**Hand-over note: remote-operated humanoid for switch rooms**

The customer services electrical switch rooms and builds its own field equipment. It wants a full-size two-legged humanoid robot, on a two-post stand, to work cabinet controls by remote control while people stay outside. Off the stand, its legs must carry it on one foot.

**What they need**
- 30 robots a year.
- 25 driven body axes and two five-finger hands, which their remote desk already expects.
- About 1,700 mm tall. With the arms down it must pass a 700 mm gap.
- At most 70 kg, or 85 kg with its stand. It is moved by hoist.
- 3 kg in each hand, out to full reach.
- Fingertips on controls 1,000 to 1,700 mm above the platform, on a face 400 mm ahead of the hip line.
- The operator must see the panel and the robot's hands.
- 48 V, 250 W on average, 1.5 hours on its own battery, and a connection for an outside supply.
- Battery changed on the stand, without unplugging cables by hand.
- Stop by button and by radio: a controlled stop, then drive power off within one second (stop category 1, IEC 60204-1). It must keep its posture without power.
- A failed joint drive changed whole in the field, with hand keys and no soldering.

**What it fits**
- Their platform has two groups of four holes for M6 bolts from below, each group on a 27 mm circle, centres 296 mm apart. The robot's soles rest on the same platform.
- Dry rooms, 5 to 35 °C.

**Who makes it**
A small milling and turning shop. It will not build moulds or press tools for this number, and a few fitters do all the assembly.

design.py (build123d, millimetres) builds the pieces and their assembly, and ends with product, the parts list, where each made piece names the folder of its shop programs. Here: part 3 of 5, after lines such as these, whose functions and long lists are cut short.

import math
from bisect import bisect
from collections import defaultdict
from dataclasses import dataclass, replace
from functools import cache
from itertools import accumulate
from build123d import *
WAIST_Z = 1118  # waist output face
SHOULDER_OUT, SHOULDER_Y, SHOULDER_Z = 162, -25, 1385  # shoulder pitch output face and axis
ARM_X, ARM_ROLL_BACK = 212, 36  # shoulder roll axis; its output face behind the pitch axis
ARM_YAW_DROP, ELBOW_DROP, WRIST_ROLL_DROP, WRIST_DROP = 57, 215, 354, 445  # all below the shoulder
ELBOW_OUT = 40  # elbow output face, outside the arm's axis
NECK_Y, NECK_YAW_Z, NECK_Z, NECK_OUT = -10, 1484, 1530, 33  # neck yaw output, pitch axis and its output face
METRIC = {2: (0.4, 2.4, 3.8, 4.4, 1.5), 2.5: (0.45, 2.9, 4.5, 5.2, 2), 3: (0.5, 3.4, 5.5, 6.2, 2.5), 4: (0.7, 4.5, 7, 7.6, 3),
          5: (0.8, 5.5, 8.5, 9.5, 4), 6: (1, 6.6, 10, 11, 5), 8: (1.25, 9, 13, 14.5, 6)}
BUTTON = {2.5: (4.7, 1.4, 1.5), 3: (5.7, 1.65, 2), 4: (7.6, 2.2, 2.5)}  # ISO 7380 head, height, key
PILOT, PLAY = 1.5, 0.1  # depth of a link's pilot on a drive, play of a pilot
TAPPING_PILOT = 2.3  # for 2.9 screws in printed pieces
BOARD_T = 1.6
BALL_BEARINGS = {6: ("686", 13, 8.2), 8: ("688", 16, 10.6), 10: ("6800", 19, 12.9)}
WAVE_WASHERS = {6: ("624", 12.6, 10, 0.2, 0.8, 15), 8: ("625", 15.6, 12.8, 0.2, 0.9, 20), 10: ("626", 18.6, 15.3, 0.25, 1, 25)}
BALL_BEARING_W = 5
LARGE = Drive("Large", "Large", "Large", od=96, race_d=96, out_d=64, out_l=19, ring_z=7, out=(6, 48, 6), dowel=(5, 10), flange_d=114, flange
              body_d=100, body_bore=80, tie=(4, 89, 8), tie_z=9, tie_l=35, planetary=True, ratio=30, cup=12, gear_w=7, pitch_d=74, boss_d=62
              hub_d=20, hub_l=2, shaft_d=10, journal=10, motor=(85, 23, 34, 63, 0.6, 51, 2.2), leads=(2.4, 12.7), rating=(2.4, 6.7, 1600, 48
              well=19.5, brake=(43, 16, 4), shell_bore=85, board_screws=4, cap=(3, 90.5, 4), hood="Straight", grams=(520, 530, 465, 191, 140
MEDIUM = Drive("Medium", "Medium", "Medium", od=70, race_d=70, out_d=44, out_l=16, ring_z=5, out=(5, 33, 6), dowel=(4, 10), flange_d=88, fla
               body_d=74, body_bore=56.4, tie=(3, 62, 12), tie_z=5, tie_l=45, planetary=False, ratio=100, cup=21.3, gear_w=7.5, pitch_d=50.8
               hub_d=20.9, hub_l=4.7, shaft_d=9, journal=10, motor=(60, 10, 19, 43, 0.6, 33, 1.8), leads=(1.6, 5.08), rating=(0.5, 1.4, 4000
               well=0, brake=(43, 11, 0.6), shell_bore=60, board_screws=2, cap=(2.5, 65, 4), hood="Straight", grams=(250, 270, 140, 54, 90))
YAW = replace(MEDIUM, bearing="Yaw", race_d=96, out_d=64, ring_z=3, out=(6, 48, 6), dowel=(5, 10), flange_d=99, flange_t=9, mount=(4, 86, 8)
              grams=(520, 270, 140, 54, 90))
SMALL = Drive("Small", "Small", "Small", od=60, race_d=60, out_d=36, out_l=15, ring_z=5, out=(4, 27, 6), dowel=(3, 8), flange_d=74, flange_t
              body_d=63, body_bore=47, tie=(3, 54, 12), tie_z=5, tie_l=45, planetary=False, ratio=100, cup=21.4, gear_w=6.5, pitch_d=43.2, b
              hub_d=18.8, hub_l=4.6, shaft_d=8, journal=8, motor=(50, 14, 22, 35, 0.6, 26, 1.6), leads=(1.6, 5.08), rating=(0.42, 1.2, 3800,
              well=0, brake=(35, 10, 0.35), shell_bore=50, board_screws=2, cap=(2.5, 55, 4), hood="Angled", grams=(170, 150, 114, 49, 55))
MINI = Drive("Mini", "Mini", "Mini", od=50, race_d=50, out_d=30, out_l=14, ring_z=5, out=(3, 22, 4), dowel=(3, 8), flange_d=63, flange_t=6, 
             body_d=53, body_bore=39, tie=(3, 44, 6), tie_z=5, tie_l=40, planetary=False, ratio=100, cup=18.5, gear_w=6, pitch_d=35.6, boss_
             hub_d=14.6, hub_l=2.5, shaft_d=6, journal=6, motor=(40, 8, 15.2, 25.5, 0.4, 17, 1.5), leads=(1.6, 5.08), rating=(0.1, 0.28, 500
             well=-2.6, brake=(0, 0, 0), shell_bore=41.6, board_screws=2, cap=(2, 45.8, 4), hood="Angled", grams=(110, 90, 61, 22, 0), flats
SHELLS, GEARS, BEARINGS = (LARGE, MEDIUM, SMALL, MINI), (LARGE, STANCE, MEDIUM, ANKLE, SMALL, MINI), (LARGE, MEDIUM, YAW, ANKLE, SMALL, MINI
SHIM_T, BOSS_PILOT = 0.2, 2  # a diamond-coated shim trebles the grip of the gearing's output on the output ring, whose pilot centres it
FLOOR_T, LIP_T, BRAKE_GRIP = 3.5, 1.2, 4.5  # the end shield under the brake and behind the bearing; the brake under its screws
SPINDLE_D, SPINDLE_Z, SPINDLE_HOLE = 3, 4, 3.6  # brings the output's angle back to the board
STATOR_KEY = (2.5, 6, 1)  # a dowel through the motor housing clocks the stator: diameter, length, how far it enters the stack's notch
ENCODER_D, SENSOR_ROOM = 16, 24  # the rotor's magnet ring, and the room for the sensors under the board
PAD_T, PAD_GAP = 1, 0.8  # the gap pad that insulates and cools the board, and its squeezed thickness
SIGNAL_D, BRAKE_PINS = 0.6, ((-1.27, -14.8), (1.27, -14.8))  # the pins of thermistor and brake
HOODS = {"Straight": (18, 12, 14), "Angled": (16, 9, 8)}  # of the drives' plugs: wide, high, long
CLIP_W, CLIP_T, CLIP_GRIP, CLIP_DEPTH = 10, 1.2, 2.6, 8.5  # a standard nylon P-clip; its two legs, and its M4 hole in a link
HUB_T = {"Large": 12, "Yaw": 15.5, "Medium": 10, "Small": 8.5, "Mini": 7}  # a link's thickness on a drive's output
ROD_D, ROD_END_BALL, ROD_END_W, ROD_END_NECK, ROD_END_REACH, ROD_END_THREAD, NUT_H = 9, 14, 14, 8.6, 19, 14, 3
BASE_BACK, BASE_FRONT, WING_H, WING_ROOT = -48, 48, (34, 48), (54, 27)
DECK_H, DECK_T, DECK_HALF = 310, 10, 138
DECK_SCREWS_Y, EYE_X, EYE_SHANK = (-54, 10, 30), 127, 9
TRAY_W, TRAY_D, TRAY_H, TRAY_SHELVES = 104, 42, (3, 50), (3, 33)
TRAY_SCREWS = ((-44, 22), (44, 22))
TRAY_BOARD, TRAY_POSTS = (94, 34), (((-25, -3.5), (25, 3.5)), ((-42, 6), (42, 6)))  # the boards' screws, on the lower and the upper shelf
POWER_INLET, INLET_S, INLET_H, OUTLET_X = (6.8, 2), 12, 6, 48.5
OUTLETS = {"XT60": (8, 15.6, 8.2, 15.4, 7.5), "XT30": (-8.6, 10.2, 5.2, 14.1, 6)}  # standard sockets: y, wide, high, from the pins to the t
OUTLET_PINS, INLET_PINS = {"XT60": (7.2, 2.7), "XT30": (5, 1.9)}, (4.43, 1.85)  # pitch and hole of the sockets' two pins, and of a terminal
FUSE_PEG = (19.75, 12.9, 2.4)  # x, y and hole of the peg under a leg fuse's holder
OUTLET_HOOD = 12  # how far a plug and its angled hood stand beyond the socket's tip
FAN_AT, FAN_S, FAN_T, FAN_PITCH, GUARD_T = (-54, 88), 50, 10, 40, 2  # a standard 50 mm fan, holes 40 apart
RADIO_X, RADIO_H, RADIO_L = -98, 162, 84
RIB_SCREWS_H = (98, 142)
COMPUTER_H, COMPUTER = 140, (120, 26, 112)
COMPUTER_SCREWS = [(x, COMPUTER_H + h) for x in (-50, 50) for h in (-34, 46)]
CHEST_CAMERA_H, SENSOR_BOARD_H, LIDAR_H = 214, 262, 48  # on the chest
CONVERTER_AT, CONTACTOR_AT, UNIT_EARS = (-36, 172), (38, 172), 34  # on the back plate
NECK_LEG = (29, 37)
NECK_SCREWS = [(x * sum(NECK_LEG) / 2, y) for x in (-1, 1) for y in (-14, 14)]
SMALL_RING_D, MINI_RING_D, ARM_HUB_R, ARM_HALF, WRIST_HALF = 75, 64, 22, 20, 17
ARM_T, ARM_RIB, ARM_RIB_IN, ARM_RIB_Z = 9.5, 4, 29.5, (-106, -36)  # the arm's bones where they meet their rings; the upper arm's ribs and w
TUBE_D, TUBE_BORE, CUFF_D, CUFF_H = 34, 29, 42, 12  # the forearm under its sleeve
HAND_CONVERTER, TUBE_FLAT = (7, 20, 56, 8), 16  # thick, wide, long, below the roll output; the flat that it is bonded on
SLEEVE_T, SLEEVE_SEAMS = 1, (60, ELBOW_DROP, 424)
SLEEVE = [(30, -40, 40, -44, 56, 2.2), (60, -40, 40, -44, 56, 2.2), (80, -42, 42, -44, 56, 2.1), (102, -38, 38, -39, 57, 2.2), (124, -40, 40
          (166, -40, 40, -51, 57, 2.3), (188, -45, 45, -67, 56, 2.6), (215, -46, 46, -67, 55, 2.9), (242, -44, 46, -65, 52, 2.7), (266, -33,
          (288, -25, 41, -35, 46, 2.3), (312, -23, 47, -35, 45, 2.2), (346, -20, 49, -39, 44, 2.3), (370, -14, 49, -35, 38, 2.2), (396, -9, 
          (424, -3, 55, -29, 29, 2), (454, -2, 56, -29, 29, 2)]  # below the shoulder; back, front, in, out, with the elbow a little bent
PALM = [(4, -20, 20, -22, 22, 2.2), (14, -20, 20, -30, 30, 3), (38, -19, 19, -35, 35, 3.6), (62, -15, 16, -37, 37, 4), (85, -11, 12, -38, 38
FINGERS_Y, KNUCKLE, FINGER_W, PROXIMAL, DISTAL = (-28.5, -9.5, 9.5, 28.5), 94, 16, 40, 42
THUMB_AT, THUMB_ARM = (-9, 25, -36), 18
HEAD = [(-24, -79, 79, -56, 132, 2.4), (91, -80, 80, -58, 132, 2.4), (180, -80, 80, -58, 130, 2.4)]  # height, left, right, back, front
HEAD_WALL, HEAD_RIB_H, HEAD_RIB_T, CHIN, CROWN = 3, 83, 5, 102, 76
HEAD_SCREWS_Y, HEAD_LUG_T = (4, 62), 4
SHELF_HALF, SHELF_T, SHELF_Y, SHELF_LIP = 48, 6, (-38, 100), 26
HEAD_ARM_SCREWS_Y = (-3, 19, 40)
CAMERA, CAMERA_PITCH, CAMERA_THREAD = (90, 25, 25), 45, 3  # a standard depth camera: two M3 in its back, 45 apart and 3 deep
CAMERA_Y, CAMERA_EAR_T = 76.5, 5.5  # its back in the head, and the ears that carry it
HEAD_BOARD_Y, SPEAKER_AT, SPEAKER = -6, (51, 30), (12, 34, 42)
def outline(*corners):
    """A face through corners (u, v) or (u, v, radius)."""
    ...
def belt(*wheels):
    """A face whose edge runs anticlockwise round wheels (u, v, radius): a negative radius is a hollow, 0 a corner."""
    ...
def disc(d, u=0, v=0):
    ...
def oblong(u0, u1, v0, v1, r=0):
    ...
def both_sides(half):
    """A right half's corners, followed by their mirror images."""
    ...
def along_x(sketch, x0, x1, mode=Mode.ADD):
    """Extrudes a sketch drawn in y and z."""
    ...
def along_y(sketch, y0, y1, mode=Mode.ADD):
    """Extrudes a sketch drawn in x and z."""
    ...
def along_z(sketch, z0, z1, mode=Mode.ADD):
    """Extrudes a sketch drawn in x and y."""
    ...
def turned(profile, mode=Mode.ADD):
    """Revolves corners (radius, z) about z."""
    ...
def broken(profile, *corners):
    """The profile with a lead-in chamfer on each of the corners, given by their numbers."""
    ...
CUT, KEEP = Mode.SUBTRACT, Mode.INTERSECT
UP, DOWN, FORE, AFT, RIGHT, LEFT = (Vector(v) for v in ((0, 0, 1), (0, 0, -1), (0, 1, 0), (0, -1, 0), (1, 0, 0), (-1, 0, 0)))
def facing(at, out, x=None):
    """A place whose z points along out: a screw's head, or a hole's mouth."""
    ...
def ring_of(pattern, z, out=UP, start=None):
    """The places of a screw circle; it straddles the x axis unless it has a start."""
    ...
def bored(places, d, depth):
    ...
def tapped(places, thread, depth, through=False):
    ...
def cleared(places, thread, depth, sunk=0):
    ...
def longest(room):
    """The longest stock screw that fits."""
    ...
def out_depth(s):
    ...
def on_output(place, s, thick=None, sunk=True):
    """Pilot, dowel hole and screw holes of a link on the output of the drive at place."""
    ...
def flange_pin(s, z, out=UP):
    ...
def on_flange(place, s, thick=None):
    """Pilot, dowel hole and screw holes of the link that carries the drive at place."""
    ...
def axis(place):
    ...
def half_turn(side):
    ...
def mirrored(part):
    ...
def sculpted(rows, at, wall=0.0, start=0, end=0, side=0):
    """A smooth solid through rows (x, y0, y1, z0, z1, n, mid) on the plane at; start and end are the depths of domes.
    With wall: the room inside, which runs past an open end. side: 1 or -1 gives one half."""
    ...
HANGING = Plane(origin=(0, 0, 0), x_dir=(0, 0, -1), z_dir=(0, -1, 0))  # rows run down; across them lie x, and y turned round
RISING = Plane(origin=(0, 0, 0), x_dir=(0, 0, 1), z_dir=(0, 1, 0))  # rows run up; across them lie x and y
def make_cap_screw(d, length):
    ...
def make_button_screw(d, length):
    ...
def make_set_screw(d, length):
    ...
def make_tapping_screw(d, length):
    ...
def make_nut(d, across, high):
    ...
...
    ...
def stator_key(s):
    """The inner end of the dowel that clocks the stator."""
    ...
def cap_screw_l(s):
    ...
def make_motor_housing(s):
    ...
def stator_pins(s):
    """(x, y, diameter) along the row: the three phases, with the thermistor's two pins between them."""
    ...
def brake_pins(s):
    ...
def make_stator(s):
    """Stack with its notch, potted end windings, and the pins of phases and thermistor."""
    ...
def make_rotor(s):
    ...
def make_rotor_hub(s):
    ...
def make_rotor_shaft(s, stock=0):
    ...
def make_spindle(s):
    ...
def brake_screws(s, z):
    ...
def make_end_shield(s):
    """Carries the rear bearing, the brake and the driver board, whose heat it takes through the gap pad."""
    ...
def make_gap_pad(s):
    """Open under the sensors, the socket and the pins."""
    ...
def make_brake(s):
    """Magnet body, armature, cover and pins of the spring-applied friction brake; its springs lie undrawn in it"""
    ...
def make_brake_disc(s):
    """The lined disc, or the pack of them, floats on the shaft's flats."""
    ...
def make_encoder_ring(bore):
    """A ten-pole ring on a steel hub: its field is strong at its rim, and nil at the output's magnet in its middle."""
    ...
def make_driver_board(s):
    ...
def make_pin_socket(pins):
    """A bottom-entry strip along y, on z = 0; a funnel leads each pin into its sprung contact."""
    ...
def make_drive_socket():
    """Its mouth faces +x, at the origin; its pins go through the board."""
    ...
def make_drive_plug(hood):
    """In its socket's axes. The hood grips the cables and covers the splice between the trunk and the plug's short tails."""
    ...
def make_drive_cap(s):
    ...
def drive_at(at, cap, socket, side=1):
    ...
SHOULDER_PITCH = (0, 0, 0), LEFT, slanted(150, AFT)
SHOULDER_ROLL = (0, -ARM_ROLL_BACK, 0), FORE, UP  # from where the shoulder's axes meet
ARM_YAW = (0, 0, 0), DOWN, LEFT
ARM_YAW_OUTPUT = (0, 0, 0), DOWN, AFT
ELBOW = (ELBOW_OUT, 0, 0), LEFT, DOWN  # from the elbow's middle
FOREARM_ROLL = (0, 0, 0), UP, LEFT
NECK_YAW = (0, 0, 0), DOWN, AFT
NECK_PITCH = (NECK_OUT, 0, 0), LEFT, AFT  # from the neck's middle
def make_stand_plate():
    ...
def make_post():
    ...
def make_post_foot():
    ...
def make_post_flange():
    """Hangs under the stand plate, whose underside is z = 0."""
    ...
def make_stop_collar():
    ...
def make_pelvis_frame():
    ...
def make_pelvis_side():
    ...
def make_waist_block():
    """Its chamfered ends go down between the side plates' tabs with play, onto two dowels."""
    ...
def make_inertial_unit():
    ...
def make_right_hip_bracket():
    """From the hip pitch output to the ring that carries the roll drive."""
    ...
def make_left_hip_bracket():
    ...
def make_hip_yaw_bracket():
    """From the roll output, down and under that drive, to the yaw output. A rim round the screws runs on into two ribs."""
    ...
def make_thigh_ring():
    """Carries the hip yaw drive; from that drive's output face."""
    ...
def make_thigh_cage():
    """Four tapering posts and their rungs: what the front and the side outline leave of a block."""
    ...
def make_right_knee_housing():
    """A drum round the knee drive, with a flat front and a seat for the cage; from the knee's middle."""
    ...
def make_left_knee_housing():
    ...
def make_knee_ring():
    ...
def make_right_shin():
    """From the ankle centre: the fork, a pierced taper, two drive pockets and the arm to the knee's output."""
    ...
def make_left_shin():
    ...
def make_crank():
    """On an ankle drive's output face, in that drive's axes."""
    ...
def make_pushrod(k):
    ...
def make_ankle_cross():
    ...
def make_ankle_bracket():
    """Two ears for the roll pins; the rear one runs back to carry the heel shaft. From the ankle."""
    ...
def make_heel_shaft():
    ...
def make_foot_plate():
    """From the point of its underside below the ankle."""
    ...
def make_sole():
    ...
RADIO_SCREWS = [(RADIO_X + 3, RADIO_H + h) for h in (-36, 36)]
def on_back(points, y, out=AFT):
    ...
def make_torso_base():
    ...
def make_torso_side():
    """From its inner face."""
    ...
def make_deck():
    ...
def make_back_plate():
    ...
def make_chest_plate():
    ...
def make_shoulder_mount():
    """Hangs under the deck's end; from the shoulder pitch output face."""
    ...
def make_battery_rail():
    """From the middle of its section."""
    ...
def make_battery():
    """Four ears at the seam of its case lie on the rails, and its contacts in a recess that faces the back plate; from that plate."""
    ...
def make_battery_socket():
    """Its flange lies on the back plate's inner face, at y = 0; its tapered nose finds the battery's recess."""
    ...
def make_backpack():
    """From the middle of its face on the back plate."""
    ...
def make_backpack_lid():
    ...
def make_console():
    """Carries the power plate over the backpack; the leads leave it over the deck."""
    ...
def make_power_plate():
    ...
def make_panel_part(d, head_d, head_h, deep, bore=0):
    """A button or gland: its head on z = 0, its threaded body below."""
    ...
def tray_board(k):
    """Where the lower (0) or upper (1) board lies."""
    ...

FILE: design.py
def tray_posts(k, z=0):
    return [Pos(x, y, z) for x, y in TRAY_POSTS[k]]


def make_board_tray():
    """Two shelves behind the waist; the upper one is open over the fuses, and the plugs go in through the sides."""
    w, back, upper = TRAY_W / 2, BASE_BACK - TRAY_D, TRAY_SHELVES[1]
    with BuildPart() as tray:
        along_z(oblong(-w, w, back, BASE_BACK, 4), *TRAY_H)
        for shelf, top in zip(TRAY_SHELVES, (upper, TRAY_H[1])):
            along_y(oblong(3 - w, w - 3, shelf + 2, top), back, BASE_BACK - 4, CUT)
            along_x(oblong(back + 3, back + 37, shelf + 5, top - 2.5, 1.5), -w, w, CUT)
        along_z(oblong(3 - w, w - 3, back, back + 18), upper, upper + 2, CUT)
        along_z(oblong(15 - w, w - 15, back, BASE_BACK - 4), upper, upper + 2, CUT)
        for k in (0, 1):
            posts = [tray_board(k) * post for post in tray_posts(k)]
            for x, y, z in (post.position for post in posts):
                along_z(disc(7.4, x, y), z - 9 + 3 * k, z)
            bored(posts, TAPPING_PILOT, 9)
        cleared(on_back(TRAY_SCREWS, BASE_BACK - 4), 4, 4)
    return tray.part


def make_tray_board(k):
    with BuildPart() as board:
        along_z(oblong(-TRAY_BOARD[0] / 2, TRAY_BOARD[0] / 2, -TRAY_BOARD[1] / 2, TRAY_BOARD[1] / 2, 2), 0, BOARD_T)
        bored(tray_posts(k, BOARD_T), 3.2, BOARD_T)
    return board.part


def make_power_board():
    with BuildPart() as board:
        add(make_tray_board(0))
        for side in (-1, 1):
            with Locations((side * POWER_INLET[0], POWER_INLET[1], BOARD_T)):
                with GridLocations(INLET_PINS[0], INLET_PINS[0], 3, 3):
                    Hole(INLET_PINS[1] / 2)
            bored([half_turn(side) * Pos(*FUSE_PEG[:2], BOARD_T)], FUSE_PEG[2], BOARD_T)
            for kind, (y, _, _, reach, _) in OUTLETS.items():
                pitch, d = OUTLET_PINS[kind]
                bored([half_turn(side) * Pos(OUTLET_X - reach, y + k * pitch / 2, BOARD_T) for k in (-1, 1)], d, BOARD_T)
    return board.part


def outlet_section(kind, wall=0):
    """One side is bevelled, so that the plug fits one way only."""
    _, wide, high, *_ = OUTLETS[kind]
    w, low, top, bevel = wide / 2 - wall, wall, high - wall, 0.3 * high - wall / 2
    return outline((-w + bevel, low), (w, low), (w, top), (-w + bevel, top), (-w, top - bevel), (-w, low + bevel))


def make_outlet(kind):
    """Lies on the board, with its nose's tip at the origin."""
    *_, reach, nose = OUTLETS[kind]
    with BuildPart() as socket:
        along_x(outlet_section(kind), -reach - 1.5, -nose)
        along_x(outlet_section(kind, 0.9), -nose, 0)
    return socket.part


def make_outlet_plug(kind):
    nose = OUTLETS[kind][4]
    with BuildPart() as plug:
        along_x(outlet_section(kind, 0.05), -nose, OUTLET_HOOD)
        along_x(outlet_section(kind, 0.9), -nose, 0, CUT)
    return plug.part


def outlet_place(kind, side):
    return tray_board(0) * half_turn(side) * Pos(OUTLET_X, OUTLETS[kind][0], BOARD_T)


def make_gateway():
    with BuildPart() as board:
        add(make_tray_board(1))
        for x in range(-30, 31, 12):
            along_z(oblong(x - 5, x + 5, -TRAY_BOARD[1] / 2, -8), BOARD_T, BOARD_T + 6)
    return board.part


def make_fan_guard():
    with BuildPart() as guard:
        along_z(oblong(-FAN_S / 2 - 2, FAN_S / 2 + 2, -FAN_S / 2, FAN_S / 2, 2), 0, GUARD_T)
        along_z(disc(FAN_S - 8), 0, GUARD_T, CUT)
        with GridLocations(FAN_PITCH, FAN_PITCH, 2, 2):
            Hole(METRIC[4][1] / 2)
    return guard.part


def make_radio_cage():
    """On the back plate's left edge, with two windows."""
    half = RADIO_L / 2
    with BuildPart() as cage:
        along_y(oblong(-10, 9, -half, half, 2), -32, 0)
        along_x(oblong(-29, -3, 12 - half, half - 12), -7.5, 9, CUT)
        for z0, z1 in ((-26, -3), (3, 26)):
            along_x(oblong(-24, -8, z0, z1, 2), -10, 0, CUT)
        cleared(on_back([(x - RADIO_X, h - RADIO_H) for x, h in RADIO_SCREWS], -32), 3, 32, 28)
    return cage.part


def make_box(w, d, h, r=2):
    """A bought case, standing on z = 0."""
    with BuildPart() as case:
        along_z(oblong(-w / 2, w / 2, -d / 2, d / 2, r), 0, h)
    return case.part


def make_flank_rib():
    """The pale guard on the left flank; from the side plate's outer face."""
    low, high = RIB_SCREWS_H
    with BuildPart() as rib:
        along_x(outline((26, low - 18, 2), (36, low - 14, 3), (44, high - 10, 60), (34, high + 34, 3), (27, high + 30, 2), (32, high + 6, 2), (4, high + 6, 2), (4, high - 6, 2), (33, high - 6, 2),
                        (29, low + 7, 2), (0, low + 6, 2), (0, low - 6, 2), (26, low - 6, 2)), -5, 0)
        cleared([facing((-5, 16, h), LEFT) for h in RIB_SCREWS_H], 3, 5)
    return rib.part


def make_eared_unit(w, d, round_body):
    """A unit of the supply, on z = 0, with an ear at each end of y."""
    with BuildPart() as unit:
        along_z(oblong(-9, 9, -UNIT_EARS - 6, UNIT_EARS + 6, 4), 0, 4)
        along_z(disc(w) if round_body else oblong(-w / 2, w / 2, -27, 27, 3), 0, d)
        cleared([Pos(0, y, 4) for y in (-UNIT_EARS, UNIT_EARS)], 4, 4)
    return unit.part


def make_computer():
    """Its cooler has a round fan amid radial fins. It stands on z = 0, with y up."""
    w, d, h = COMPUTER
    with BuildPart() as computer:
        along_z(oblong(-w / 2, w / 2, -h / 2, h / 2, 4), 0, d)
        with Locations((0, 0, d)):
            with PolarLocations(62, 36):
                Box(48, 3.4, 16, mode=CUT)
        along_z(disc(68), d - 8, d, CUT)
        along_z(disc(30), d - 8, d - 1)
        bored([facing((x, z - COMPUTER_H, 0), DOWN) for x, z in COMPUTER_SCREWS], 4, 8)
    return computer.part


def camera_screws(y, z=0):
    return on_back([(side * CAMERA_PITCH / 2, z) for side in (-1, 1)], y)


def make_depth_camera():
    """Looks along +y from its back at y = 0; two M3 in its back, and a 1/4-20 tripod thread in its underside."""
    w, d, h = CAMERA
    with BuildPart() as camera:
        along_y(oblong(-w / 2, w / 2, -h / 2, h / 2, 10), 0, d)
        for x, size in ((-32, 9), (-12, 7), (4, 11), (32, 9)):
            along_y(disc(size, x), d - 1.5, d, CUT)
        bored(camera_screws(0), 3, CAMERA_THREAD)
        bored([facing((0, d / 2, -h / 2), DOWN)], 6.35, 6)
    return camera.part


def make_small_board(w, d, pitch):
    """A bought board on two tapped posts along y, which stand on z = 0."""
    with BuildPart() as board:
        for y in (-pitch / 2, pitch / 2):
            along_z(disc(6, 0, y), 0, 6)
        along_z(oblong(-w / 2, w / 2, -d / 2, d / 2, 2), 6, 6 + BOARD_T)
        along_z(oblong(-9, 9, -9, 9), 6 + BOARD_T, 10)
        for side in (-1, 1):
            along_z(oblong(*sorted((side * (w / 2 - 9), side * (w / 2 - 1))), -14, 14), 6 + BOARD_T, 14)
        bored([facing((0, y, 0), DOWN) for y in (-pitch / 2, pitch / 2)], 3, 5.5)
    return board.part


def make_light_bar():
    with BuildPart() as bar:
        along_z(oblong(-32, 32, -8, 8, 3), 0, 9)
        for x in range(-20, 21, 10):
            along_z(oblong(x - 4, x + 4, -4, 4), 9, 10)
        bored([facing((x, 0, 0), DOWN) for x in (-18, 18)], 3, 5.5)
    return bar.part


LIDAR_SCREWS = [(x, h) for x in (-24, 24) for h in (-18, 18)]


def make_lidar():
    with BuildPart() as lidar:
        along_z(oblong(-31, 31, -31, 31, 6), 0, 22)
        with Locations((0, 0, 22)):
            Sphere(23, arc_size1=0, align=(Align.CENTER, Align.CENTER, Align.MIN))
        bored([facing((x, y, 0), DOWN) for x, y in LIDAR_SCREWS], 3, 5.5)
    return lidar.part


def make_lidar_mount():
    """On the base's front face, with a chin below the lidar."""
    with BuildPart() as mount:
        along_y(outline(*both_sides([(52, 6, 3), (52, 32, 4), (34, 50, 6), (34, LIDAR_H + 32, 5)])), 0, 9)
        along_x(outline((0, 6), (0, -6), (26, -6, 4), (36, 14, 2), (9, 15), (9, 6)), -37, 37)
        cleared(on_back([(x, LIDAR_H + h) for x, h in LIDAR_SCREWS], 0), 3, 9, 3.5)
        cleared(on_back(TRAY_SCREWS, 9, FORE), 4, 9)
    return mount.part


# ======== Arms ========

@cache
def make_right_shoulder_bracket():
    """From the shoulder pitch output to the ring that carries the roll drive."""
    s, x, outside = SMALL, ARM_X - SHOULDER_OUT, HUB_T["Small"]
    back, seat = s.front - ARM_ROLL_BACK, s.face - ARM_ROLL_BACK
    with BuildPart() as bracket:
        along_x(outline((back, -ARM_HUB_R), (ARM_HUB_R, -ARM_HUB_R, ARM_HUB_R), (ARM_HUB_R, ARM_HUB_R, ARM_HUB_R), (back, ARM_HUB_R)), -PILOT, outside)
        along_y(belt((x, 0, SMALL_RING_D / 2 + 2), (outside, ARM_HUB_R, 0), (outside, -ARM_HUB_R, 0)), back, seat + 5)
        along_y(disc(s.flange_d + 0.6, x), seat, seat + 5, CUT)
        on_output(drive_at(*SHOULDER_PITCH), s)
        on_flange(Pos(x, 0, 0) * drive_at(*SHOULDER_ROLL), s)
    return bracket.part


def make_left_shoulder_bracket():
    return mirrored(make_right_shoulder_bracket())


def make_arm_bracket():
    """From the shoulder roll output, down and under that drive, to the arm's yaw output."""
    hub_r, half = ARM_HUB_R + 0.5, 20.5
    near, far, low, high = PILOT - ARM_ROLL_BACK, -ARM_ROLL_BACK - HUB_T["Small"], -ARM_YAW_DROP - PILOT, HUB_T["Small"] - ARM_YAW_DROP
    with BuildPart() as bracket:
        along_y(belt((0, 0, hub_r), (-half, high, 0), (-half, low, 0), (half, low, 0), (half, high, 0)), far, near)
        along_z(outline((-half, far), (-half, half, half), (half, half, half), (half, far)), low, high)
        along_y(oblong(-half + 7, half - 7, high + 2, -hub_r - 1, 4.5), far, far + 4, CUT)
        along_y(disc(SMALL.out[1] - 16), far, far + 4, CUT)
        on_output(drive_at(*SHOULDER_ROLL), SMALL)
        on_output(Pos(0, 0, -ARM_YAW_DROP) * drive_at(*ARM_YAW_OUTPUT), SMALL)
    return bracket.part


def thick_ring(place, s, cut):
    """A ring that is ARM_T thick toward the bone: it is cut down to its screws' seats there, and all over where cut lies."""
    front = s.face - ARM_T
    extrude(place * Pos(0, 0, front) * cut, s.front - front, dir=axis(place), mode=CUT)
    bored([place * p for p in ring_of(s.mount, front, DOWN)], 8.6, s.front - front)
    on_flange(place, s, ARM_T)


def make_upper_arm():
    """Carries the upper-arm yaw drive and reaches down outside it, as a channel, to the elbow's output."""
    s, elbow, a, (low, high) = SMALL, ARM_YAW_DROP - ELBOW_DROP, ARM_HALF, ARM_RIB_Z
    inside, outside = ELBOW_OUT - PILOT, ELBOW_OUT + HUB_T["Small"]
    with BuildPart() as arm:
        along_z(belt((0, 0, SMALL_RING_D / 2), (outside, -a, 0), (outside, a, 0)), -s.face, ARM_T - s.face)
        along_x(belt((0, elbow, ARM_HUB_R), (a, low, 0), (a, -s.face, 0), (-a, -s.face, 0), (-a, low, 0)), inside, outside)
        for side in (-1, 1):
            along_x(oblong(*sorted((side * a, side * (a - ARM_RIB))), low, high), ARM_RIB_IN, inside)
        along_x(oblong(ARM_RIB - a, a - ARM_RIB, low + 10, high - 10, 6.5), inside, outside - ARM_RIB, CUT)
        thick_ring(drive_at(*ARM_YAW), s, oblong(-12, 50, -50, 50))
        on_output(Pos(0, 0, elbow) * drive_at(*ELBOW), s)
    return arm.part


def make_forearm_link():
    """Carries the elbow drive and, below it, the forearm roll drive; from the elbow's middle."""
    roll, inside, a = ELBOW_DROP - WRIST_ROLL_DROP, ELBOW_OUT - SMALL.face, WRIST_HALF
    outside, low = inside + ARM_T, roll + MINI.face
    with BuildPart() as link:
        along_x(belt((0, 0, SMALL_RING_D / 2), (-ARM_HALF - 20, -66, -20), (-a, low, 0), (a, low, 0), (ARM_HALF + 20, -66, -20)), inside, outside)
        along_z(belt((0, 0, MINI_RING_D / 2), (outside, -a, 0), (outside, a, 0)), low - ARM_T, low)
        thick_ring(drive_at(*ELBOW), SMALL, oblong(-50, 12, -50, 50))
        thick_ring(Pos(0, 0, roll) * drive_at(*FOREARM_ROLL), MINI, oblong(-10, 50, -50, 50))
    return link.part


TUBE_L = WRIST_DROP - WRIST_ROLL_DROP


def forearm_tube_profile():
    pilot = (MINI.out_d + PLAY) / 2
    return broken([(0, 0), (pilot, 0), (pilot, PILOT), (TUBE_D / 2, PILOT), (TUBE_D / 2, CUFF_H - TUBE_L), (CUFF_D / 2, CUFF_H - TUBE_L), (CUFF_D / 2, -TUBE_L),
                   (TUBE_BORE / 2, -TUBE_L), (TUBE_BORE / 2, -HUB_T["Mini"]), (0, -HUB_T["Mini"])], 5, 6, 7)


def cuff_screws(r, z):
    return [facing(way * r + UP * z, way) for way in (RIGHT, FORE, LEFT, AFT)]


def make_forearm_tube():
    """From the forearm roll output, in that drive's axes; the hand's spigot goes into its cuff."""
    _, _, long, below = HAND_CONVERTER
    with BuildPart() as tube:
        turned(forearm_tube_profile())
        on_output(Location(), MINI, sunk=False)
        cleared(cuff_screws(CUFF_D / 2, CUFF_H / 2 - TUBE_L), 3, 8)
        along_y(oblong(-TUBE_D, -TUBE_FLAT, -below - long - 1, 1 - below), -TUBE_D, TUBE_D, CUT)
        bored([facing((-TUBE_D / 2, 0, -below - long - 9), LEFT)], 9, 5)
    return tube.part


def sleeve_half(side, way, wall=0):
    """The outer (way 1) or inner half of the right (side 1) or left sleeve, or the room in it; from the shoulder."""
    rows = [(drop, back, front, *sorted((side * inner, side * outer)), n, 0) for drop, back, front, inner, outer, n in SLEEVE]
    return sculpted(rows, Plane(origin=(0, 0, 0), x_dir=DOWN, z_dir=RIGHT), wall, side=side * way)


@cache
def sleeve_cloth(side, way):
    return sleeve_half(side, way) - sleeve_half(side, way, SLEEVE_T)


def make_sleeve_panel(side, k, way):
    """One cloth panel, above (k 0) or below the elbow."""
    with BuildPart() as panel:
        add(sleeve_cloth(side, way))
        along_z(oblong(-90, 90, -90, 90), -SLEEVE_SEAMS[k + 1], -SLEEVE_SEAMS[k], KEEP)
    return panel.part

def knuckle(ys, x, z, reach):
    """Thin ears at ys, and the pin through them, about an axis along y."""
    for y in ys:
        along_y(belt((x, z, 6), (x + reach[0], z + reach[1], 6.5)), y - 1.2, y + 1.2)
    along_y(disc(3, x, z), ys[0], ys[-1])


@cache
def make_right_palm():
    """From the wrist flange: the palm faces -x, the thumb is in front."""
    x, y, z = THUMB_AT
    with BuildPart() as palm:
        add(sculpted(PALM, HANGING))
        turned([(0, CUFF_H - 1), (TUBE_BORE / 2 - 0.05, CUFF_H - 1), (TUBE_BORE / 2 - 0.05, 0), (23, 0), (23, -4.5), (0, -4.5)])
        knuckle([FINGERS_Y[0] - 9.5 + 19 * k for k in range(5)], 0, -KNUCKLE, (0, 13))
        along_z(oblong(x - 30, x + 11, y - 11, y + 30, 10), z - 10, z + 10, CUT)
        along_z(disc(4, x, y), z - 11, z + 11)
        bored(cuff_screws(TUBE_BORE / 2, CUFF_H / 2), 3, 7)
        along_x(disc(13, 8, -20), 18.5, 30, CUT)
        for y in FINGERS_Y[1:]:
            along_y(outline((19.6, -34), (24, -34), (24, -86), (10.2, -86), (14.6, -62)), y - 10.3, y - 8.7, CUT)
    return palm.part


def make_left_palm():
    return mirrored(make_right_palm())


def make_finger_root():
    """Hangs from its knuckle, whose axis is y."""
    with BuildPart() as root:
        along_y(belt((0, 0, 8), (0, -PROXIMAL, 7)), -FINGER_W / 2, FINGER_W / 2)
        fillet(root.edges().group_by(Axis.Y)[0] + root.edges().group_by(Axis.Y)[-1], 3.5)
        along_y(oblong(-9, 9, -PROXIMAL - 8, 7 - PROXIMAL), -3.1, 3.1, CUT)
        along_y(disc(3, 0, -PROXIMAL), -4, 4)
        along_y(disc(3.1), -FINGER_W, FINGER_W, CUT)
    return root.part


def make_finger_tip():
    with BuildPart() as tip:
        add(sculpted([(7.6, -7, 7, -7.5, 7.5, 2.8), (20, -8, 6, -7.5, 7.5, 2.5), (DISTAL, -10, 2, -6.5, 6.5, 2.2)], HANGING, end=9))
        along_y(belt((0, 0, 6), (0, -9, 5)), -3, 3)
        along_y(disc(3.1), -3, 3, CUT)
    return tip.part


def make_thumb_base():
    """Swings about z; its arm points along +x."""
    with BuildPart() as base:
        along_z(disc(20), -9.7, 9.7)
        knuckle([-9.5, 9.5], THUMB_ARM + 1, 0, (-10, 0))
        along_z(oblong(0, 9.6, -10, 10), -6, 6)
        along_z(disc(4.1), -10, 10, CUT)
    return base.part


# ======== Neck and head ========

def make_neck_mount():
    """A bridge on the deck; from the neck yaw output face."""
    low, (inside, outside) = WAIST_Z + DECK_H + DECK_T - NECK_YAW_Z, NECK_LEG
    with BuildPart() as mount:
        along_z(belt((outside, -20, 0), (outside, 20, 0), (0, 0, MINI_RING_D / 2 + 1), (-outside, 20, 0), (-outside, -20, 0), (0, 0, MINI_RING_D / 2 + 1)), -MINI.face, -MINI.front)
        for side in (-1, 1):
            along_z(oblong(*sorted((side * inside, side * outside)), -20, 20), low, -MINI.face)
        on_flange(drive_at(*NECK_YAW), MINI)
        tapped([facing((x, y, low), DOWN) for x, y in NECK_SCREWS], 4, 8)
    return mount.part


def make_neck_bracket():
    high, inside, outside, half = NECK_Z - NECK_YAW_Z, NECK_OUT - MINI.face, NECK_OUT - MINI.front, 17.5
    with BuildPart() as bracket:
        along_z(outline((outside, -half), (outside, half), (-half, half, half), (-half, -half, half)), -PILOT, HUB_T["Mini"])
        along_x(belt((0, high, MINI_RING_D / 2), (-half, HUB_T["Mini"], 0), (half, HUB_T["Mini"], 0)), inside, outside)
        on_output(drive_at(*NECK_YAW), MINI)
        on_flange(Pos(0, 0, high) * drive_at(*NECK_PITCH), MINI)
    return bracket.part


SHELF_Z = HEAD_RIB_H - SHELF_T
HEAD_ARM_SCREWS = [(NECK_OUT + (HUB_T["Mini"] - PILOT) / 2, y) for y in HEAD_ARM_SCREWS_Y]
CARRIER_SCREWS = [(0, HEAD_BOARD_Y + y) for y in (-22, 22)]
CAMERA_Z = HEAD_RIB_H + CAMERA[2] / 2
STEREO_SCREWS = [(x, SHELF_Z - 18) for x in (-14, 14)]


def head_screws(x):
    return [facing((side * x, y, SHELF_Z + SHELF_T / 2), RIGHT * side) for side in (-1, 1) for y in HEAD_SCREWS_Y]


def make_head_arm():
    with BuildPart() as arm:
        along_x(belt((0, 0, 18), (48, SHELF_Z, 0), (-10, SHELF_Z, 0)), NECK_OUT - PILOT, NECK_OUT + HUB_T["Mini"])
        along_x(outline((-5, 26, 4.5), (12, 26, 4.5), (34, SHELF_Z - 14, 4.5), (-3, SHELF_Z - 14, 4.5)), 0, 2 * NECK_OUT, CUT)
        on_output(drive_at(*NECK_PITCH), MINI)
        tapped([Pos(x, y, SHELF_Z) for x, y in HEAD_ARM_SCREWS], 3, 7)
    return arm.part


def make_camera_carrier():
    back, front = SHELF_Y
    with BuildPart() as carrier:
        along_z(oblong(-SHELF_HALF, SHELF_HALF, back, front, 5), SHELF_Z, HEAD_RIB_H)
        along_z(oblong(-24, 24, front - 6, front), SHELF_Z - SHELF_LIP, SHELF_Z)
        for side in (-1, 1):
            along_z(oblong(*sorted((side * 8, side * 28)), 28, 68, 6.5), SHELF_Z, HEAD_RIB_H, CUT)
            along_z(oblong(*sorted((side * (CAMERA_PITCH / 2 - 6), side * (CAMERA_PITCH / 2 + 6))), CAMERA_Y - CAMERA_EAR_T, CAMERA_Y), HEAD_RIB_H, CAMERA_Z + 5)
        cleared(camera_screws(CAMERA_Y - CAMERA_EAR_T, CAMERA_Z), 3, CAMERA_EAR_T)
        cleared([Pos(x, y, HEAD_RIB_H) for x, y in HEAD_ARM_SCREWS], 3, SHELF_T, 3.5)
        cleared([Pos(x, y, HEAD_RIB_H) for x, y in CARRIER_SCREWS], 3, SHELF_T)
        tapped(head_screws(SHELF_HALF), 3, 7)
        tapped(on_back(STEREO_SCREWS, front, FORE), 3, 6, through=True)
    return carrier.part


def make_stereo_camera():
    """Looks along +y from its back at y = 0."""
    with BuildPart() as camera:
        along_y(oblong(-39, 39, -13, 13, 2), 0, 2)
        for x in (-30, 30):
            along_y(oblong(x - 8, x + 8, -8, 8), 2, 7)
            along_y(disc(13, x), 7, 14)
            along_y(disc(7, x), 13, 14, CUT)
        cleared(on_back([(x, 0) for x, _ in STEREO_SCREWS], 0), 3, 2)
    return camera.part


def make_speaker():
    """Sounds along +z from its back on z = 0."""
    d, w, h = SPEAKER
    with BuildPart() as speaker:
        along_z(oblong(-w / 2, w / 2, -h / 2, h / 2, 4), 0, d)
        along_z(disc(29), d, d + 1.2)
        turned([(12, d + 1.2), (6, d - 3), (4, d - 1.5), (0, d - 1), (0, d + 1.2)], CUT)
    return speaker.part


def make_head_shell():
    """An egg with an open face and back, and a window with a rib on each side."""
    with BuildPart() as ribs:
        for side in (-1, 1):
            along_z(outline(*[(side * x, y) for x, y in ((90, -30), (90, 104), (60, 104), (60, 80), (SHELF_HALF, 72), (SHELF_HALF, -4), (60, -12), (60, -30))]), HEAD_RIB_H, HEAD_RIB_H + HEAD_RIB_T)
            for y in HEAD_SCREWS_Y:
                along_x(oblong(y - 5, y + 5, SHELF_Z - 2, HEAD_RIB_H + 1, 1), *sorted((side * SHELF_HALF, side * (SHELF_HALF + HEAD_LUG_T))))
        add(sculpted(HEAD, RISING, HEAD_WALL / 2, CHIN, CROWN), mode=KEEP)
    with BuildPart() as shell:
        add(sculpted(HEAD, RISING, 0, CHIN, CROWN))
        add(sculpted(HEAD, RISING, HEAD_WALL, CHIN, CROWN), mode=CUT)
        for x0, x1 in ((-90, -40), (40, 90)):
            along_x(oblong(-16, 86, 22, 131, 46), x0, x1, CUT)
        add(ribs.part)
        along_y(oblong(-53, 53, 6, 166, 42), 76, 150, CUT)
        along_x(outline((50, -35), (-22, 34, 70), (-36, 112, 30), (-80, 160), (-80, -35)), -90, 90, CUT)
        along_x(belt((0, 0, 36), (-20, -50, 0), (54, -50, 0)), -48, 48, CUT)
        cleared(head_screws(SHELF_HALF + HEAD_LUG_T), 3, HEAD_LUG_T)
    return shell.part


# ======== The pieces: what each is made of, or bought as ========

pieces, makers = {}, {}
BLACK, BRIGHT, STEEL = "#17181b anodised", "aluminium", "stainless steel"
AL7075, AL6061, STAINLESS = "aluminium 7075-T6", "aluminium 6061-T6", "stainless steel 303"


def made(name, make, *sizes, material=AL7075, finish=BLACK, folder=None):
    pieces[name] = {"folder": folder or name.lower().replace(" ", "_"), "material": material, "finish": finish}
    makers[name] = make, sizes


def bought(name, what, make, *sizes, **facts):
    pieces[name] = {"bought": what, **facts}
    makers[name] = make, sizes
    return name


def threads(places, d, depth, male=False, pitch=None):
    return [{"male": male, "d": d, "pitch": pitch or METRIC[d][0], "from": p.position, "to": (p * Pos(0, 0, -depth)).position} for p in places]


def cap_screw(d, length):
    return bought(f"Cap screw M{d}x{length}", f"ISO4762 M{d}x{length}", make_cap_screw, d, length, finish="blackened steel")


def button_screw(d, length):
    return bought(f"Button screw M{d}x{length}", f"ISO7380 M{d}x{length}", make_button_screw, d, length)


def set_screw(d, length):
    return bought(f"Set screw M{d}x{length}", f"ISO4026 M{d}x{length}", make_set_screw, d, length, finish="blackened steel")


def tapping_screw(length):
    return bought(f"Tapping screw 2.9x{length}", f"TAPPING 2.9x{length}", make_tapping_screw, 2.9, length)


def dowel(d, length):
    return bought(f"Dowel {d}x{length}", f"ISO2338 {d}x{length}", make_pin, d, length)


for s in (*SHELLS, YAW):
    made(f"{s.housing} gear housing", make_gear_housing, s)
for s in SHELLS:
    made(f"{s.name} motor housing", make_motor_housing, s, material=AL6061)
    made(f"{s.name} end shield", make_end_shield, s, material=AL6061)
    made(f"{s.name} cap", make_drive_cap, s, material=AL6061)
    made(f"{s.name} rotor shaft", make_rotor_shaft, s, material=STAINLESS, finish=STEEL)
    made(f"{s.name} rotor hub", make_rotor_hub, s, finish=BRIGHT)
    made(f"{s.name} spindle", make_spindle, s, material=STAINLESS, finish=STEEL)
    made(f"{s.name} driver board", make_driver_board, s, material="FR4", finish="green")
    made(f"{s.name} gap pad", make_gap_pad, s, material="silicone", finish="light grey plastic")  # a heat-conducting grade
    motor = f"frameless torque motor {s.motor[0]} x {s.motor[1]}, {s.rating[3]} V, {s.rating[0]} N m, {s.rating[1]} N m peak, with thermistor"
    bought(f"{s.name} stator", motor, make_stator, s, material="steel", finish="copper", grams=s.grams[2])
    bought(f"{s.name} rotor", motor, make_rotor, s, material="steel", grams=s.grams[3])
    if s.brake[0]:
        brake = f"spring-applied {'multi-disc ' * (s is LARGE)}friction brake {s.brake[0]} x {s.brake[1]}, 24 V, {s.brake[2]} N m"
        bought(f"{s.name} brake", brake, make_brake, s, material="steel", grams=round(0.85 * s.grams[4]))
        bought(f"{s.name} brake disc", brake, make_brake_disc, s, material="steel", grams=round(0.15 * s.grams[4]))
for s in BEARINGS:
    bearing = f"sealed crossed roller bearing, bolted, {s.race_d} x {s.out_l}, {s.boss[2]} M{s.boss[0]} for the gearing"
    bought(f"{s.bearing} output ring", bearing, make_output_ring, s, material="steel", grams=round(0.55 * s.grams[0]),
           threads=threads(ring_of(s.out, 0, DOWN), s.out[0], out_depth(s)) + threads(boss_places(s, s.out_l - SHIM_T), s.boss[0], boss_depth(s)))
    bought(f"{s.bearing} outer ring", bearing, make_outer_ring, s, material="steel", finish="blackened steel", grams=round(0.45 * s.grams[0]))
    bought(f"{s.shim} friction shim", f"diamond-coated friction shim {s.boss_d} x {SHIM_T}", make_shim, s, material="steel")
for s in GEARS:
    reducer = f"two-stage planetary reducer {s.od}, {s.ratio}:1" if s.planetary else f"strain wave reducer, cup, size {round(s.pitch_d / 2.54)}, {s.ratio}:1, {s.limit[0]} N m rated"
    shares = (0.35, 0.35, 0.3) if s.planetary else (0.42, 0.18, 0.4)
    for part, make, share in zip(("ring gear", "gear output", "gear input"), (make_ring_gear, make_gear_output, make_gear_input), shares):
        bought(f"{s.gear} {part}", reducer, make, s, material="steel", finish="blackened steel", grams=round(share * s.grams[1]))
for bore, (kind, outside, inner) in BALL_BEARINGS.items():
    size, washer_d, washer_bore, sheet, _, newtons = WAVE_WASHERS[bore]
    bought(f"Bearing {kind} inner ring", f"BEARING {kind}", make_ring, bore, inner, BALL_BEARING_W)
    bought(f"Bearing {kind} outer ring", f"BEARING {kind}", make_ring, inner + 0.1, outside, BALL_BEARING_W)
    bought(f"Wave washer {outside}", f"wave spring washer for bearing {size}, {washer_d} x {washer_bore} x {sheet}, {newtons} N", make_wave_washer, bore,
           material="spring steel", flexible=True)
    bought(f"Encoder ring {bore}", f"ten-pole NdFeB encoder ring on a steel hub, {bore} x {ENCODER_D} x 2", make_encoder_ring, bore, material="steel", finish="nickel", grams=2)
bought("Encoder magnet", "MAGNET 3x2", make_ring, 0, SPINDLE_D, 2)  # magnetised across its diameter
bought("V-ring", "V-ring seal VA-3, NBR", make_v_ring, material="rubber NBR", finish="black rubber")
CONNECTOR = {"material": "PA6", "finish": "yellow plastic"}
bought("Drive socket", "keyed board socket XT30 2+2, power and CAN, 30 A peak", make_drive_socket, **CONNECTOR, grams=2)
for hood in HOODS:
    bought(f"{hood} drive plug", f"keyed cable plug XT30 2+2 with {hood.lower()} hood, 30 A peak", make_drive_plug, hood, material="PA6", finish="black plastic", grams=4)
for name, pins, amps, grams in (("Wide lead socket", stator_pins(LARGE), 30, 2), ("Lead socket", stator_pins(MEDIUM), 15, 0.8),
                                ("Brake socket", [(0, x, d) for x, _, d in brake_pins(LARGE)], 3, 0.2)):
    bought(name, f"bottom-entry board socket, {len(pins)} poles, {amps} A", make_pin_socket, pins, material="PA6", finish="black plastic", grams=grams)
made("Knee cap", make_drive_cap, LARGE, material=AL6061, finish=BRIGHT, folder="large_cap")

made("Stand plate", make_stand_plate, material=AL6061, finish=BRIGHT)
made("Post", make_post, material="steel C45", finish="chrome")
made("Post foot", make_post_foot, material="steel C45", finish="blackened steel")
made("Post flange", make_post_flange, material=AL6061, finish=BRIGHT)
made("Stop collar", make_stop_collar, material=AL6061, finish=BRIGHT)
made("Pelvis frame", make_pelvis_frame)
made("Pelvis side", make_pelvis_side)
made("Waist block", make_waist_block)
made("Right hip bracket", make_right_hip_bracket)
made("Left hip bracket", make_left_hip_bracket)
made("Hip yaw bracket", make_hip_yaw_bracket)
made("Thigh ring", make_thigh_ring)
made("Thigh cage", make_thigh_cage)
made("Right knee housing", make_right_knee_housing)
made("Left knee housing", make_left_knee_housing)
made("Knee ring", make_knee_ring, material=AL6061, finish=BRIGHT)
made("Right shin", make_right_shin)
made("Left shin", make_left_shin)
made("Crank", make_crank)
made("Long pushrod", make_pushrod, 0, material=STAINLESS, finish=STEEL)
made("Short pushrod", make_pushrod, 1, material=STAINLESS, finish=STEEL)
made("Ankle cross", make_ankle_cross, material="steel C45", finish="blackened steel")
made("Ankle bracket", make_ankle_bracket)
made("Heel shaft", make_heel_shaft, material="alloy steel 42CrMo4", finish="blackened steel")
made("Foot plate", make_foot_plate, material=AL6061)
made("Sole", make_sole, material="rubber", finish="black rubber")
made("Torso base", make_torso_base)
made("Torso side", make_torso_side, material=AL6061)
made("Deck", make_deck, material=AL6061)
made("Back plate", make_back_plate, material=AL6061)
made("Battery rail", make_battery_rail, material=AL6061)
made("Chest plate", make_chest_plate, material=AL6061)
made("Shoulder mount", make_shoulder_mount)
made("Power plate", make_power_plate, material=AL6061, finish=BRIGHT)
made("Power board", make_power_board, material="FR4", finish="green")
made("Right shoulder bracket", make_right_shoulder_bracket)
made("Left shoulder bracket", make_left_shoulder_bracket)
made("Arm bracket", make_arm_bracket)
made("Upper arm", make_upper_arm)
made("Forearm link", make_forearm_link)
made("Forearm tube", make_forearm_tube, material=AL6061)
for name, side in (("Right", 1), ("Left", -1)):
    for k, part in enumerate(("upper", "lower")):
        for half, way in (("outside", 1), ("inside", -1)):
            made(f"{name} {part} sleeve {half}", make_sleeve_panel, side, k, way, material="fabric", finish="#1b1b1d fabric")
made("Neck mount", make_neck_mount, material=AL6061)
made("Neck bracket", make_neck_bracket, material=AL6061)
made("Head arm", make_head_arm, material=AL6061)
made("Camera carrier", make_camera_carrier, material=AL6061)
for name, make, finish in (("Head shell", make_head_shell, "#1c1c1e paint"), ("Backpack", make_backpack, "#34383b paint"), ("Backpack lid", make_backpack_lid, "#2f4450 paint"),
                           ("Console", make_console, "#b9bcc0 paint"), ("Board tray", make_board_tray, "dark grey plastic"), ("Fan guard", make_fan_guard, "white plastic"),
                           ("Radio cage", make_radio_cage, "black plastic"), ("Flank rib", make_flank_rib, "white plastic"), ("Lidar mount", make_lidar_mount, "black plastic")):
    made(name, make, material="PA12", finish=finish)

ROD_END = "wide-angle rod end with spacers, bore 6, male M6, 29 deg, 4 kN"
bought("Rod end", ROD_END, make_rod_end, material="steel", grams=10, threads=threads([Pos(0, 0, -12)], 6, ROD_END_REACH + ROD_END_THREAD - 12, True))
bought("Rod end ball", ROD_END, make_rod_end_ball, material="steel", finish="chrome", grams=8)
bought("Lock nut", "ISO4035 M6", make_nut, 6, 10, NUT_H)
bought("Fan nut", "ISO4032 M4", make_nut, 4, 7, 3.2)
bought("Ankle bush", "flanged composite bush 10 x 12 x 7, flange 18", make_bush, material="bronze", grams=3)
bought("Lifting eye", "long-necked stainless eye screw M6, 70 kg", make_eye_bolt, material="stainless steel", grams=18, threads=threads([Location()], 6, EYE_SHANK, True))
FAN = "axial fan 50 x 50 x 10, 12 V, 1 W, 18 m3/h"
bought("Fan frame", FAN, make_fan_frame, material="PBT-GF30", finish="black plastic", grams=12)
bought("Fan rotor", FAN, make_fan_rotor, material="PBT-GF30", finish="black plastic", grams=6)
CASE = {"material": "aluminium", "finish": "black paint"}
PLASTIC = {"material": "ABS", "finish": "black plastic"}
bought("Battery", "lithium battery pack 48 V, 9 Ah, high-rate cells, 90 A, 130 A for 10 s, in an aluminium case, with fuse, protection board, thermistor and polarised blind-mate contacts",
       make_battery, **CASE, grams=2700)
bought("Battery socket", "polarised blind-mate battery socket, 2 poles of 100 A and switch contacts", make_battery_socket, material="PA6", finish="black plastic", grams=30)
bought("Selector", "automatic change-over switch for two 48 V supplies, 100 A, with ideal diodes and an 80 A fuse in the outside inlet", make_eared_unit, 36, 22, False, **CASE, grams=110)
bought("Chopper", "braking chopper with resistor, 57 V, 2 kW for 1 s, with 1000 uF 100 V and a bus discharge", make_eared_unit, 36, 22, False, **CASE, grams=130)
bought("Inlet terminal", "board terminal with M5 screw and ring lug for 10 mm2, 100 A", make_box, INLET_S, INLET_S, INLET_H, 1, material="brass", finish="tin", grams=7)
for kind, grams in (("XT60", 4), ("XT30", 2)):
    bought(f"{kind} socket", f"keyed board socket {kind}", make_outlet, kind, **CONNECTOR, grams=grams)
    bought(f"{kind} plug", f"keyed cable plug {kind} with angled hood", make_outlet_plug, kind, **CONNECTOR, grams=grams + 1)
bought("Converter", "DC converter 48 V to 12 V, 150 W", make_eared_unit, 46, 22, False, **CASE, grams=140)
bought("Hand converter", "potted DC converter 48 V to 24 V, 60 W", make_box, *HAND_CONVERTER[:3], material="aluminium", finish="white paint", grams=18)
bought("Contactor", "two-pole DC contactor 48 V, 100 A, coil 12 V with a drop-out delay of 0.5 s, with precharge and a tap with a 5 A fuse", make_eared_unit, 46, 48, True, **PLASTIC, grams=190)
bought("Computer", "embedded computer 12 V, 60 W, with cooler, fan, and wireless link with built-in aerial", make_computer, **CASE, grams=620,
       threads=threads([facing((x, z - COMPUTER_H, 0), DOWN) for x, z in COMPUTER_SCREWS], 4, 8))
bought("Gateway", "six-channel CAN gateway board, 12 V", make_gateway, material="FR4", finish="#20262b plastic", grams=30)
bought("Radio", "radio receiver for the remote stop, 12 V, with a safety relay", make_box, 14, 24, 56, material="aluminium", finish="grey paint", grams=35)
bought("Inertial unit", "inertial measuring unit, CAN, 12 V", make_inertial_unit, **CASE, grams=35)
bought("Lidar", "dome lidar 12 V, 6 W", make_lidar, **CASE, grams=230, threads=threads([facing((x, y, 0), DOWN) for x, y in LIDAR_SCREWS], 3, 5.5))
bought("Depth camera", "depth camera 90 x 25 x 25, USB", make_depth_camera, **CASE, grams=72, threads=threads(camera_screws(0), 3, CAMERA_THREAD))
bought("Stereo camera", "stereo camera board, USB", make_stereo_camera, material="FR4", finish="#20262b plastic", grams=18)
bought("Sensor board", "USB hub and audio board on posts, 12 V", make_small_board, 50, 62, 44, material="FR4", finish="#1f4a35 plastic", grams=28,
       threads=threads([facing((0, y, 0), DOWN) for y in (-22, 22)], 3, 5.5))
bought("Light bar", "LED status bar 12 V, 1 W", make_light_bar, material="PC", finish="light grey plastic", grams=12, threads=threads([facing((x, 0, 0), DOWN) for x in (-18, 18)], 3, 5.5))
bought("Speaker", "boxed speaker 4 ohm, 3 W", make_speaker, material="ABS", finish="dark grey plastic", grams=22)
for name, what, d, head, finish, grams in (("Stop button", "emergency stop button 16 mm, latching, 2 NC", 16, (22, 9, 22), "red plastic", 18),
                                           ("Supply plug", "high-current panel connector 16 mm, 100 A", 16, (20, 8, 14), "orange plastic", 22),
                                           ("Push button", "metal push button 8 mm, 1 NO", 8, (11, 2.5, 12), "stainless steel", 5)):
    bought(name, what, make_panel_part, d, *head, material="PA6", finish=finish, grams=grams, threads=threads([Location()], d, 9, True, 1))
for d, across in ((16, 19), (8, 11)):
    bought(f"Panel nut M{d}", f"panel nut M{d} x 1", make_nut, d, across, 3, material="brass", grams=round(d / 6), threads=threads([Pos(0, 0, 3)], d, 3, pitch=1))
HAND = "five-finger hand with six servo actuators on lead screws, 24 V"
SILVER = {"material": "aluminium", "finish": "#d4d6d8 paint"}
for name, make in (("Right palm", make_right_palm), ("Left palm", make_left_palm)):
    bought(name, HAND, make, **SILVER, grams=400, threads=threads(cuff_screws(TUBE_BORE / 2, CUFF_H / 2), 3, 7))
bought("Finger root", HAND, make_finger_root, **SILVER, grams=16)
bought("Finger tip", HAND, make_finger_tip, **SILVER, grams=9)
bought("Thumb base", HAND, make_thumb_base, material="aluminium", finish="dark grey paint", grams=15)


# ======== Putting it together ========

places, bodies = defaultdict(list), {"pelvis": []}
joins, joints, couples, loops, drives, tools, slings, order = ([] for _ in range(8))
sockets, clips = {}, {}  # each joint's drive, and each clip's loop: its body and place
frames = {"torso": Pos(0, 0, WAIST_Z)}  # the axes in which a link's cable ways are given, if not the robot's


def copy_of(piece, body, place):
    places[piece].append(place)
    name = f"{piece}-{len(places[piece])}"
    bodies.setdefault(body, []).append(name)
    return name


def copies(piece):
    make, sizes = makers[piece]
    shape = make(*sizes)
    return [shape.located(place) for place in places[piece]]


class Bench:
    """A sub-assembly that is built aside, step by step; the one without a name is the robot itself."""

    def __init__(self, name=None):
        self.name, self.steps = name, [] if name else order

    def step(self, names, way=None, travel=0, **how):
        self.steps.append({"put": names, **({"from": way, "travel": travel} if way else {}), **how})
        return names

    def put(self, piece, body, place, way=None, travel=0, on=None, by=None):
        """One piece comes in from way, and is joined on another by glue, press or solder."""
        name, = self.step([copy_of(piece, body, place)], way, travel)
        if on:
            joins.append([name, on, by])
        return name

    def fasten(self, screw, body, seats, frame=Location()):
        """Screws go in along their own axes."""
        ways = defaultdict(list)
        for seat in seats:
            ways[tuple(round(v, 5) for v in axis(frame * seat))].append(copy_of(screw, body, frame * seat))
        for way, names in ways.items():
            self.step(names, way, makers[screw][1][1] + 2)

    def clip(self, name, d, body, seat):
        """A P-clip for a cable of diameter d, and its screw."""
        piece = bought(f"Cable clip {d}", f"nylon P-clip {d} mm, {CLIP_W} wide, M4, black", make_clip, d, material="PA6", finish="black plastic",
                       grams=round(0.35 + 0.05 * d, 2), flexible=True)
        place = seat * Pos(-clip_reach(d), 0, 0)
        self.put(piece, body, place, axis(seat), 10)
        self.fasten(button_screw(4, 10), body, [seat * Pos(0, 0, CLIP_GRIP)])
        clips[name] = body, place * Pos(0, 0, d / 2 + CLIP_T)

    def take(self, other, way=None, travel=0, **how):
        order.append({"group": other.name, "steps": other.steps})
        self.step([f"@{other.name}"], way, travel, **how)


def hinge(name, on, moves, at, way, limits=None):
    joints.append({"name": name, "type": "hinge", "on": on, "moves": moves, "at": at, "axis": way, **({"range": limits} if limits else {})})


def module(joint, s, place, case, output, turned=None, cap=None):
    """One joint module at place."""
    spinning, out, z, kind = f"{joint} rotor", turned or place, axis(place), BALL_BEARINGS[s.journal][0]
    drive, flange, motor, shaft, shield, board = (Bench(f"{joint} {part}") for part in ("drive", "flange", "motor", "shaft", "shield", "board"))

    def ball_bearing(bench, height, way):
        at = place * Pos(0, 0, height)
        inner, outer = bench.step([copy_of(f"Bearing {kind} inner ring", spinning, at), copy_of(f"Bearing {kind} outer ring", case, at)], way, 8)
        joins.append([inner, rotor_shaft, "press"])
        return outer

    def on_board(piece, at):
        return board.put(piece, case, place * Pos(0, 0, s.board_z + BOARD_T) * at, z, 6, driver, "solder")

    def tie_motor():
        drive.put(f"{s.gear} ring gear", case, place, z, 35)
        drive.take(motor, z, 60)
        drive.fasten(cap_screw(s.tie[0], s.tie_l), case, ring_of(s.tie, s.tie_z, DOWN), place)

    rotor_shaft = shaft.put(f"{s.name} rotor shaft", spinning, place)
    hub = shaft.put(f"{s.name} rotor hub", spinning, place, z, 40, rotor_shaft, "press")
    rotor = shaft.put(f"{s.name} rotor", spinning, place, -z, 45, hub, "glue")
    housing = motor.put(f"{s.name} motor housing", case, place)
    motor.put(dowel(*STATOR_KEY[:2]), case, place * stator_key(s), axis(place * stator_key(s)), 8, housing, "press")
    joins.append([ball_bearing(motor, s.bearing_z, z), housing, "press"])
    stator = motor.put(f"{s.name} stator", case, place, z, 40, housing, "glue")
    motor.take(shaft, z, 55)
    gear_input = motor.put(f"{s.gear} gear input", spinning, place, -z, 20, rotor_shaft, "press")
    shield.put(f"{s.name} end shield", case, place)
    shield.put(f"Wave washer {BALL_BEARINGS[s.journal][1]}", case, place * Pos(0, 0, s.rear_z + BALL_BEARING_W), -z, 8)
    ball_bearing(shield, s.rear_z, -z)
    driver = board.put(f"{s.name} driver board", case, place * Pos(0, 0, s.board_z))
    socket = on_board("Drive socket", Pos(s.od / 2, 0, 0))
    on_board("Wide lead socket" if s.leads == LARGE.leads else "Lead socket", Pos(-s.lead_r, 0, 0))
    if s.brake[0]:
        on_board("Brake socket", Pos(0, BRAKE_PINS[0][1], 0) * Rot(0, 0, 90))

    ring, _ = flange.step([copy_of(f"{s.bearing} output ring", output, out), copy_of(f"{s.bearing} outer ring", case, place)])
    flange.put(dowel(*s.dowel), output, out * Pos(s.out[1] / 2, 0, -s.dowel[1] / 2), -z, s.dowel[1], ring, "press")
    flange.put(f"{s.shim} friction shim", output, out * Pos(0, 0, s.out_l - SHIM_T), z, 5)
    gear_output = flange.put(f"{s.gear} gear output", output, out, z, 5)
    flange.fasten(cap_screw(s.boss[0], longest(boss_t(s) + SHIM_T + boss_depth(s) - 0.5)), output, boss_places(s, s.out_l + boss_t(s)), out)
    spindle = flange.put(f"{s.name} spindle", output, out * Pos(0, 0, SPINDLE_Z), z, 50, ring, "glue")
    flange.put("V-ring", output, out * Pos(0, 0, s.input_z), z, s.magnet_z, spindle, "press")

    shell = drive.put(f"{s.housing} gear housing", case, place)
    pin_d, pin_l, _ = s.pin
    drive.put(dowel(pin_d, pin_l), case, place * flange_pin(s, (s.back if s.wide else s.face) - pin_l / 2), z if s.wide else -z, pin_l, shell, "press")
    if s.wide:
        tie_motor()
    drive.take(flange, -z, s.magnet_z)
    if s.wide:
        drive.fasten(cap_screw(s.mount[0], longest(s.back - sunk_z(s))), case, keeper_places(s, sunk_z(s)), place)
    else:
        tie_motor()
    drive.take(shield, z, 40)
    if s.brake[0]:
        at = place * Pos(0, 0, s.floor)
        drive.step([copy_of(f"{s.name} brake", case, at), copy_of(f"{s.name} brake disc", spinning, at)], z, 30)
        drive.fasten(cap_screw(2.5, longest(BRAKE_GRIP + FLOOR_T)), case, brake_screws(s, BRAKE_GRIP), at)
    drive.put(f"Encoder ring {s.journal}", spinning, place * Pos(0, 0, s.magnet_z), z, 12, rotor_shaft, "press")
    drive.put("Encoder magnet", output, out * Pos(0, 0, s.magnet_z), z, 12, spindle, "glue")
    drive.put(f"{s.name} gap pad", case, place * Pos(0, 0, s.board_z - PAD_T), z, 12)
    drive.take(board, z, 12)
    drive.fasten(cap_screw(2, 5), case, ring_of(s.board, s.board_z + BOARD_T), place)
    drive.put(cap or f"{s.name} cap", case, place, z, 5)
    drive.fasten((button_screw if s.cap[0] in BUTTON else cap_screw)(s.cap[0], cap_screw_l(s)), case, ring_of(s.cap, s.length), place)

    hinge(spinning, case, spinning, place.position, z)
    drive.drum, drive.socket, drive.mouth = housing, socket, place * Pos(s.od / 2, 0, s.board_z + BOARD_T)
    sockets[joint] = drive
    drive.size, drive.place, drive.out, drive.case, drive.output = s, place, out, case, output
    drive.joint, drive.motor, drive.gears = joint, [stator, rotor], [gear_input, gear_output]
    return drive

def geared(drive, on, way, limits):
    """The hinge that a drive turns, and its rotor's ratio to it."""
    s, case_first = drive.size, on == drive.case
    hinge(drive.joint, on, drive.output if case_first else drive.case, drive.place.position, way, limits)
    sense = round(axis(drive.place).dot(way)) * (1 if case_first else -1) * (1 if s.planetary else -1)
    couples.append({"follows": f"{drive.joint} rotor", "drive": drive.joint, "ratio": sense * s.ratio, "between": drive.gears, "unit": True})


def driven(drive, on, way, limits):
    s = drive.size
    geared(drive, on, way, limits)
    drives.append({"joint": drive.joint, "by": drive.motor, "rated": s.rated, "peak": s.peak, "speed": s.speed, "brake": bool(s.brake[0])})
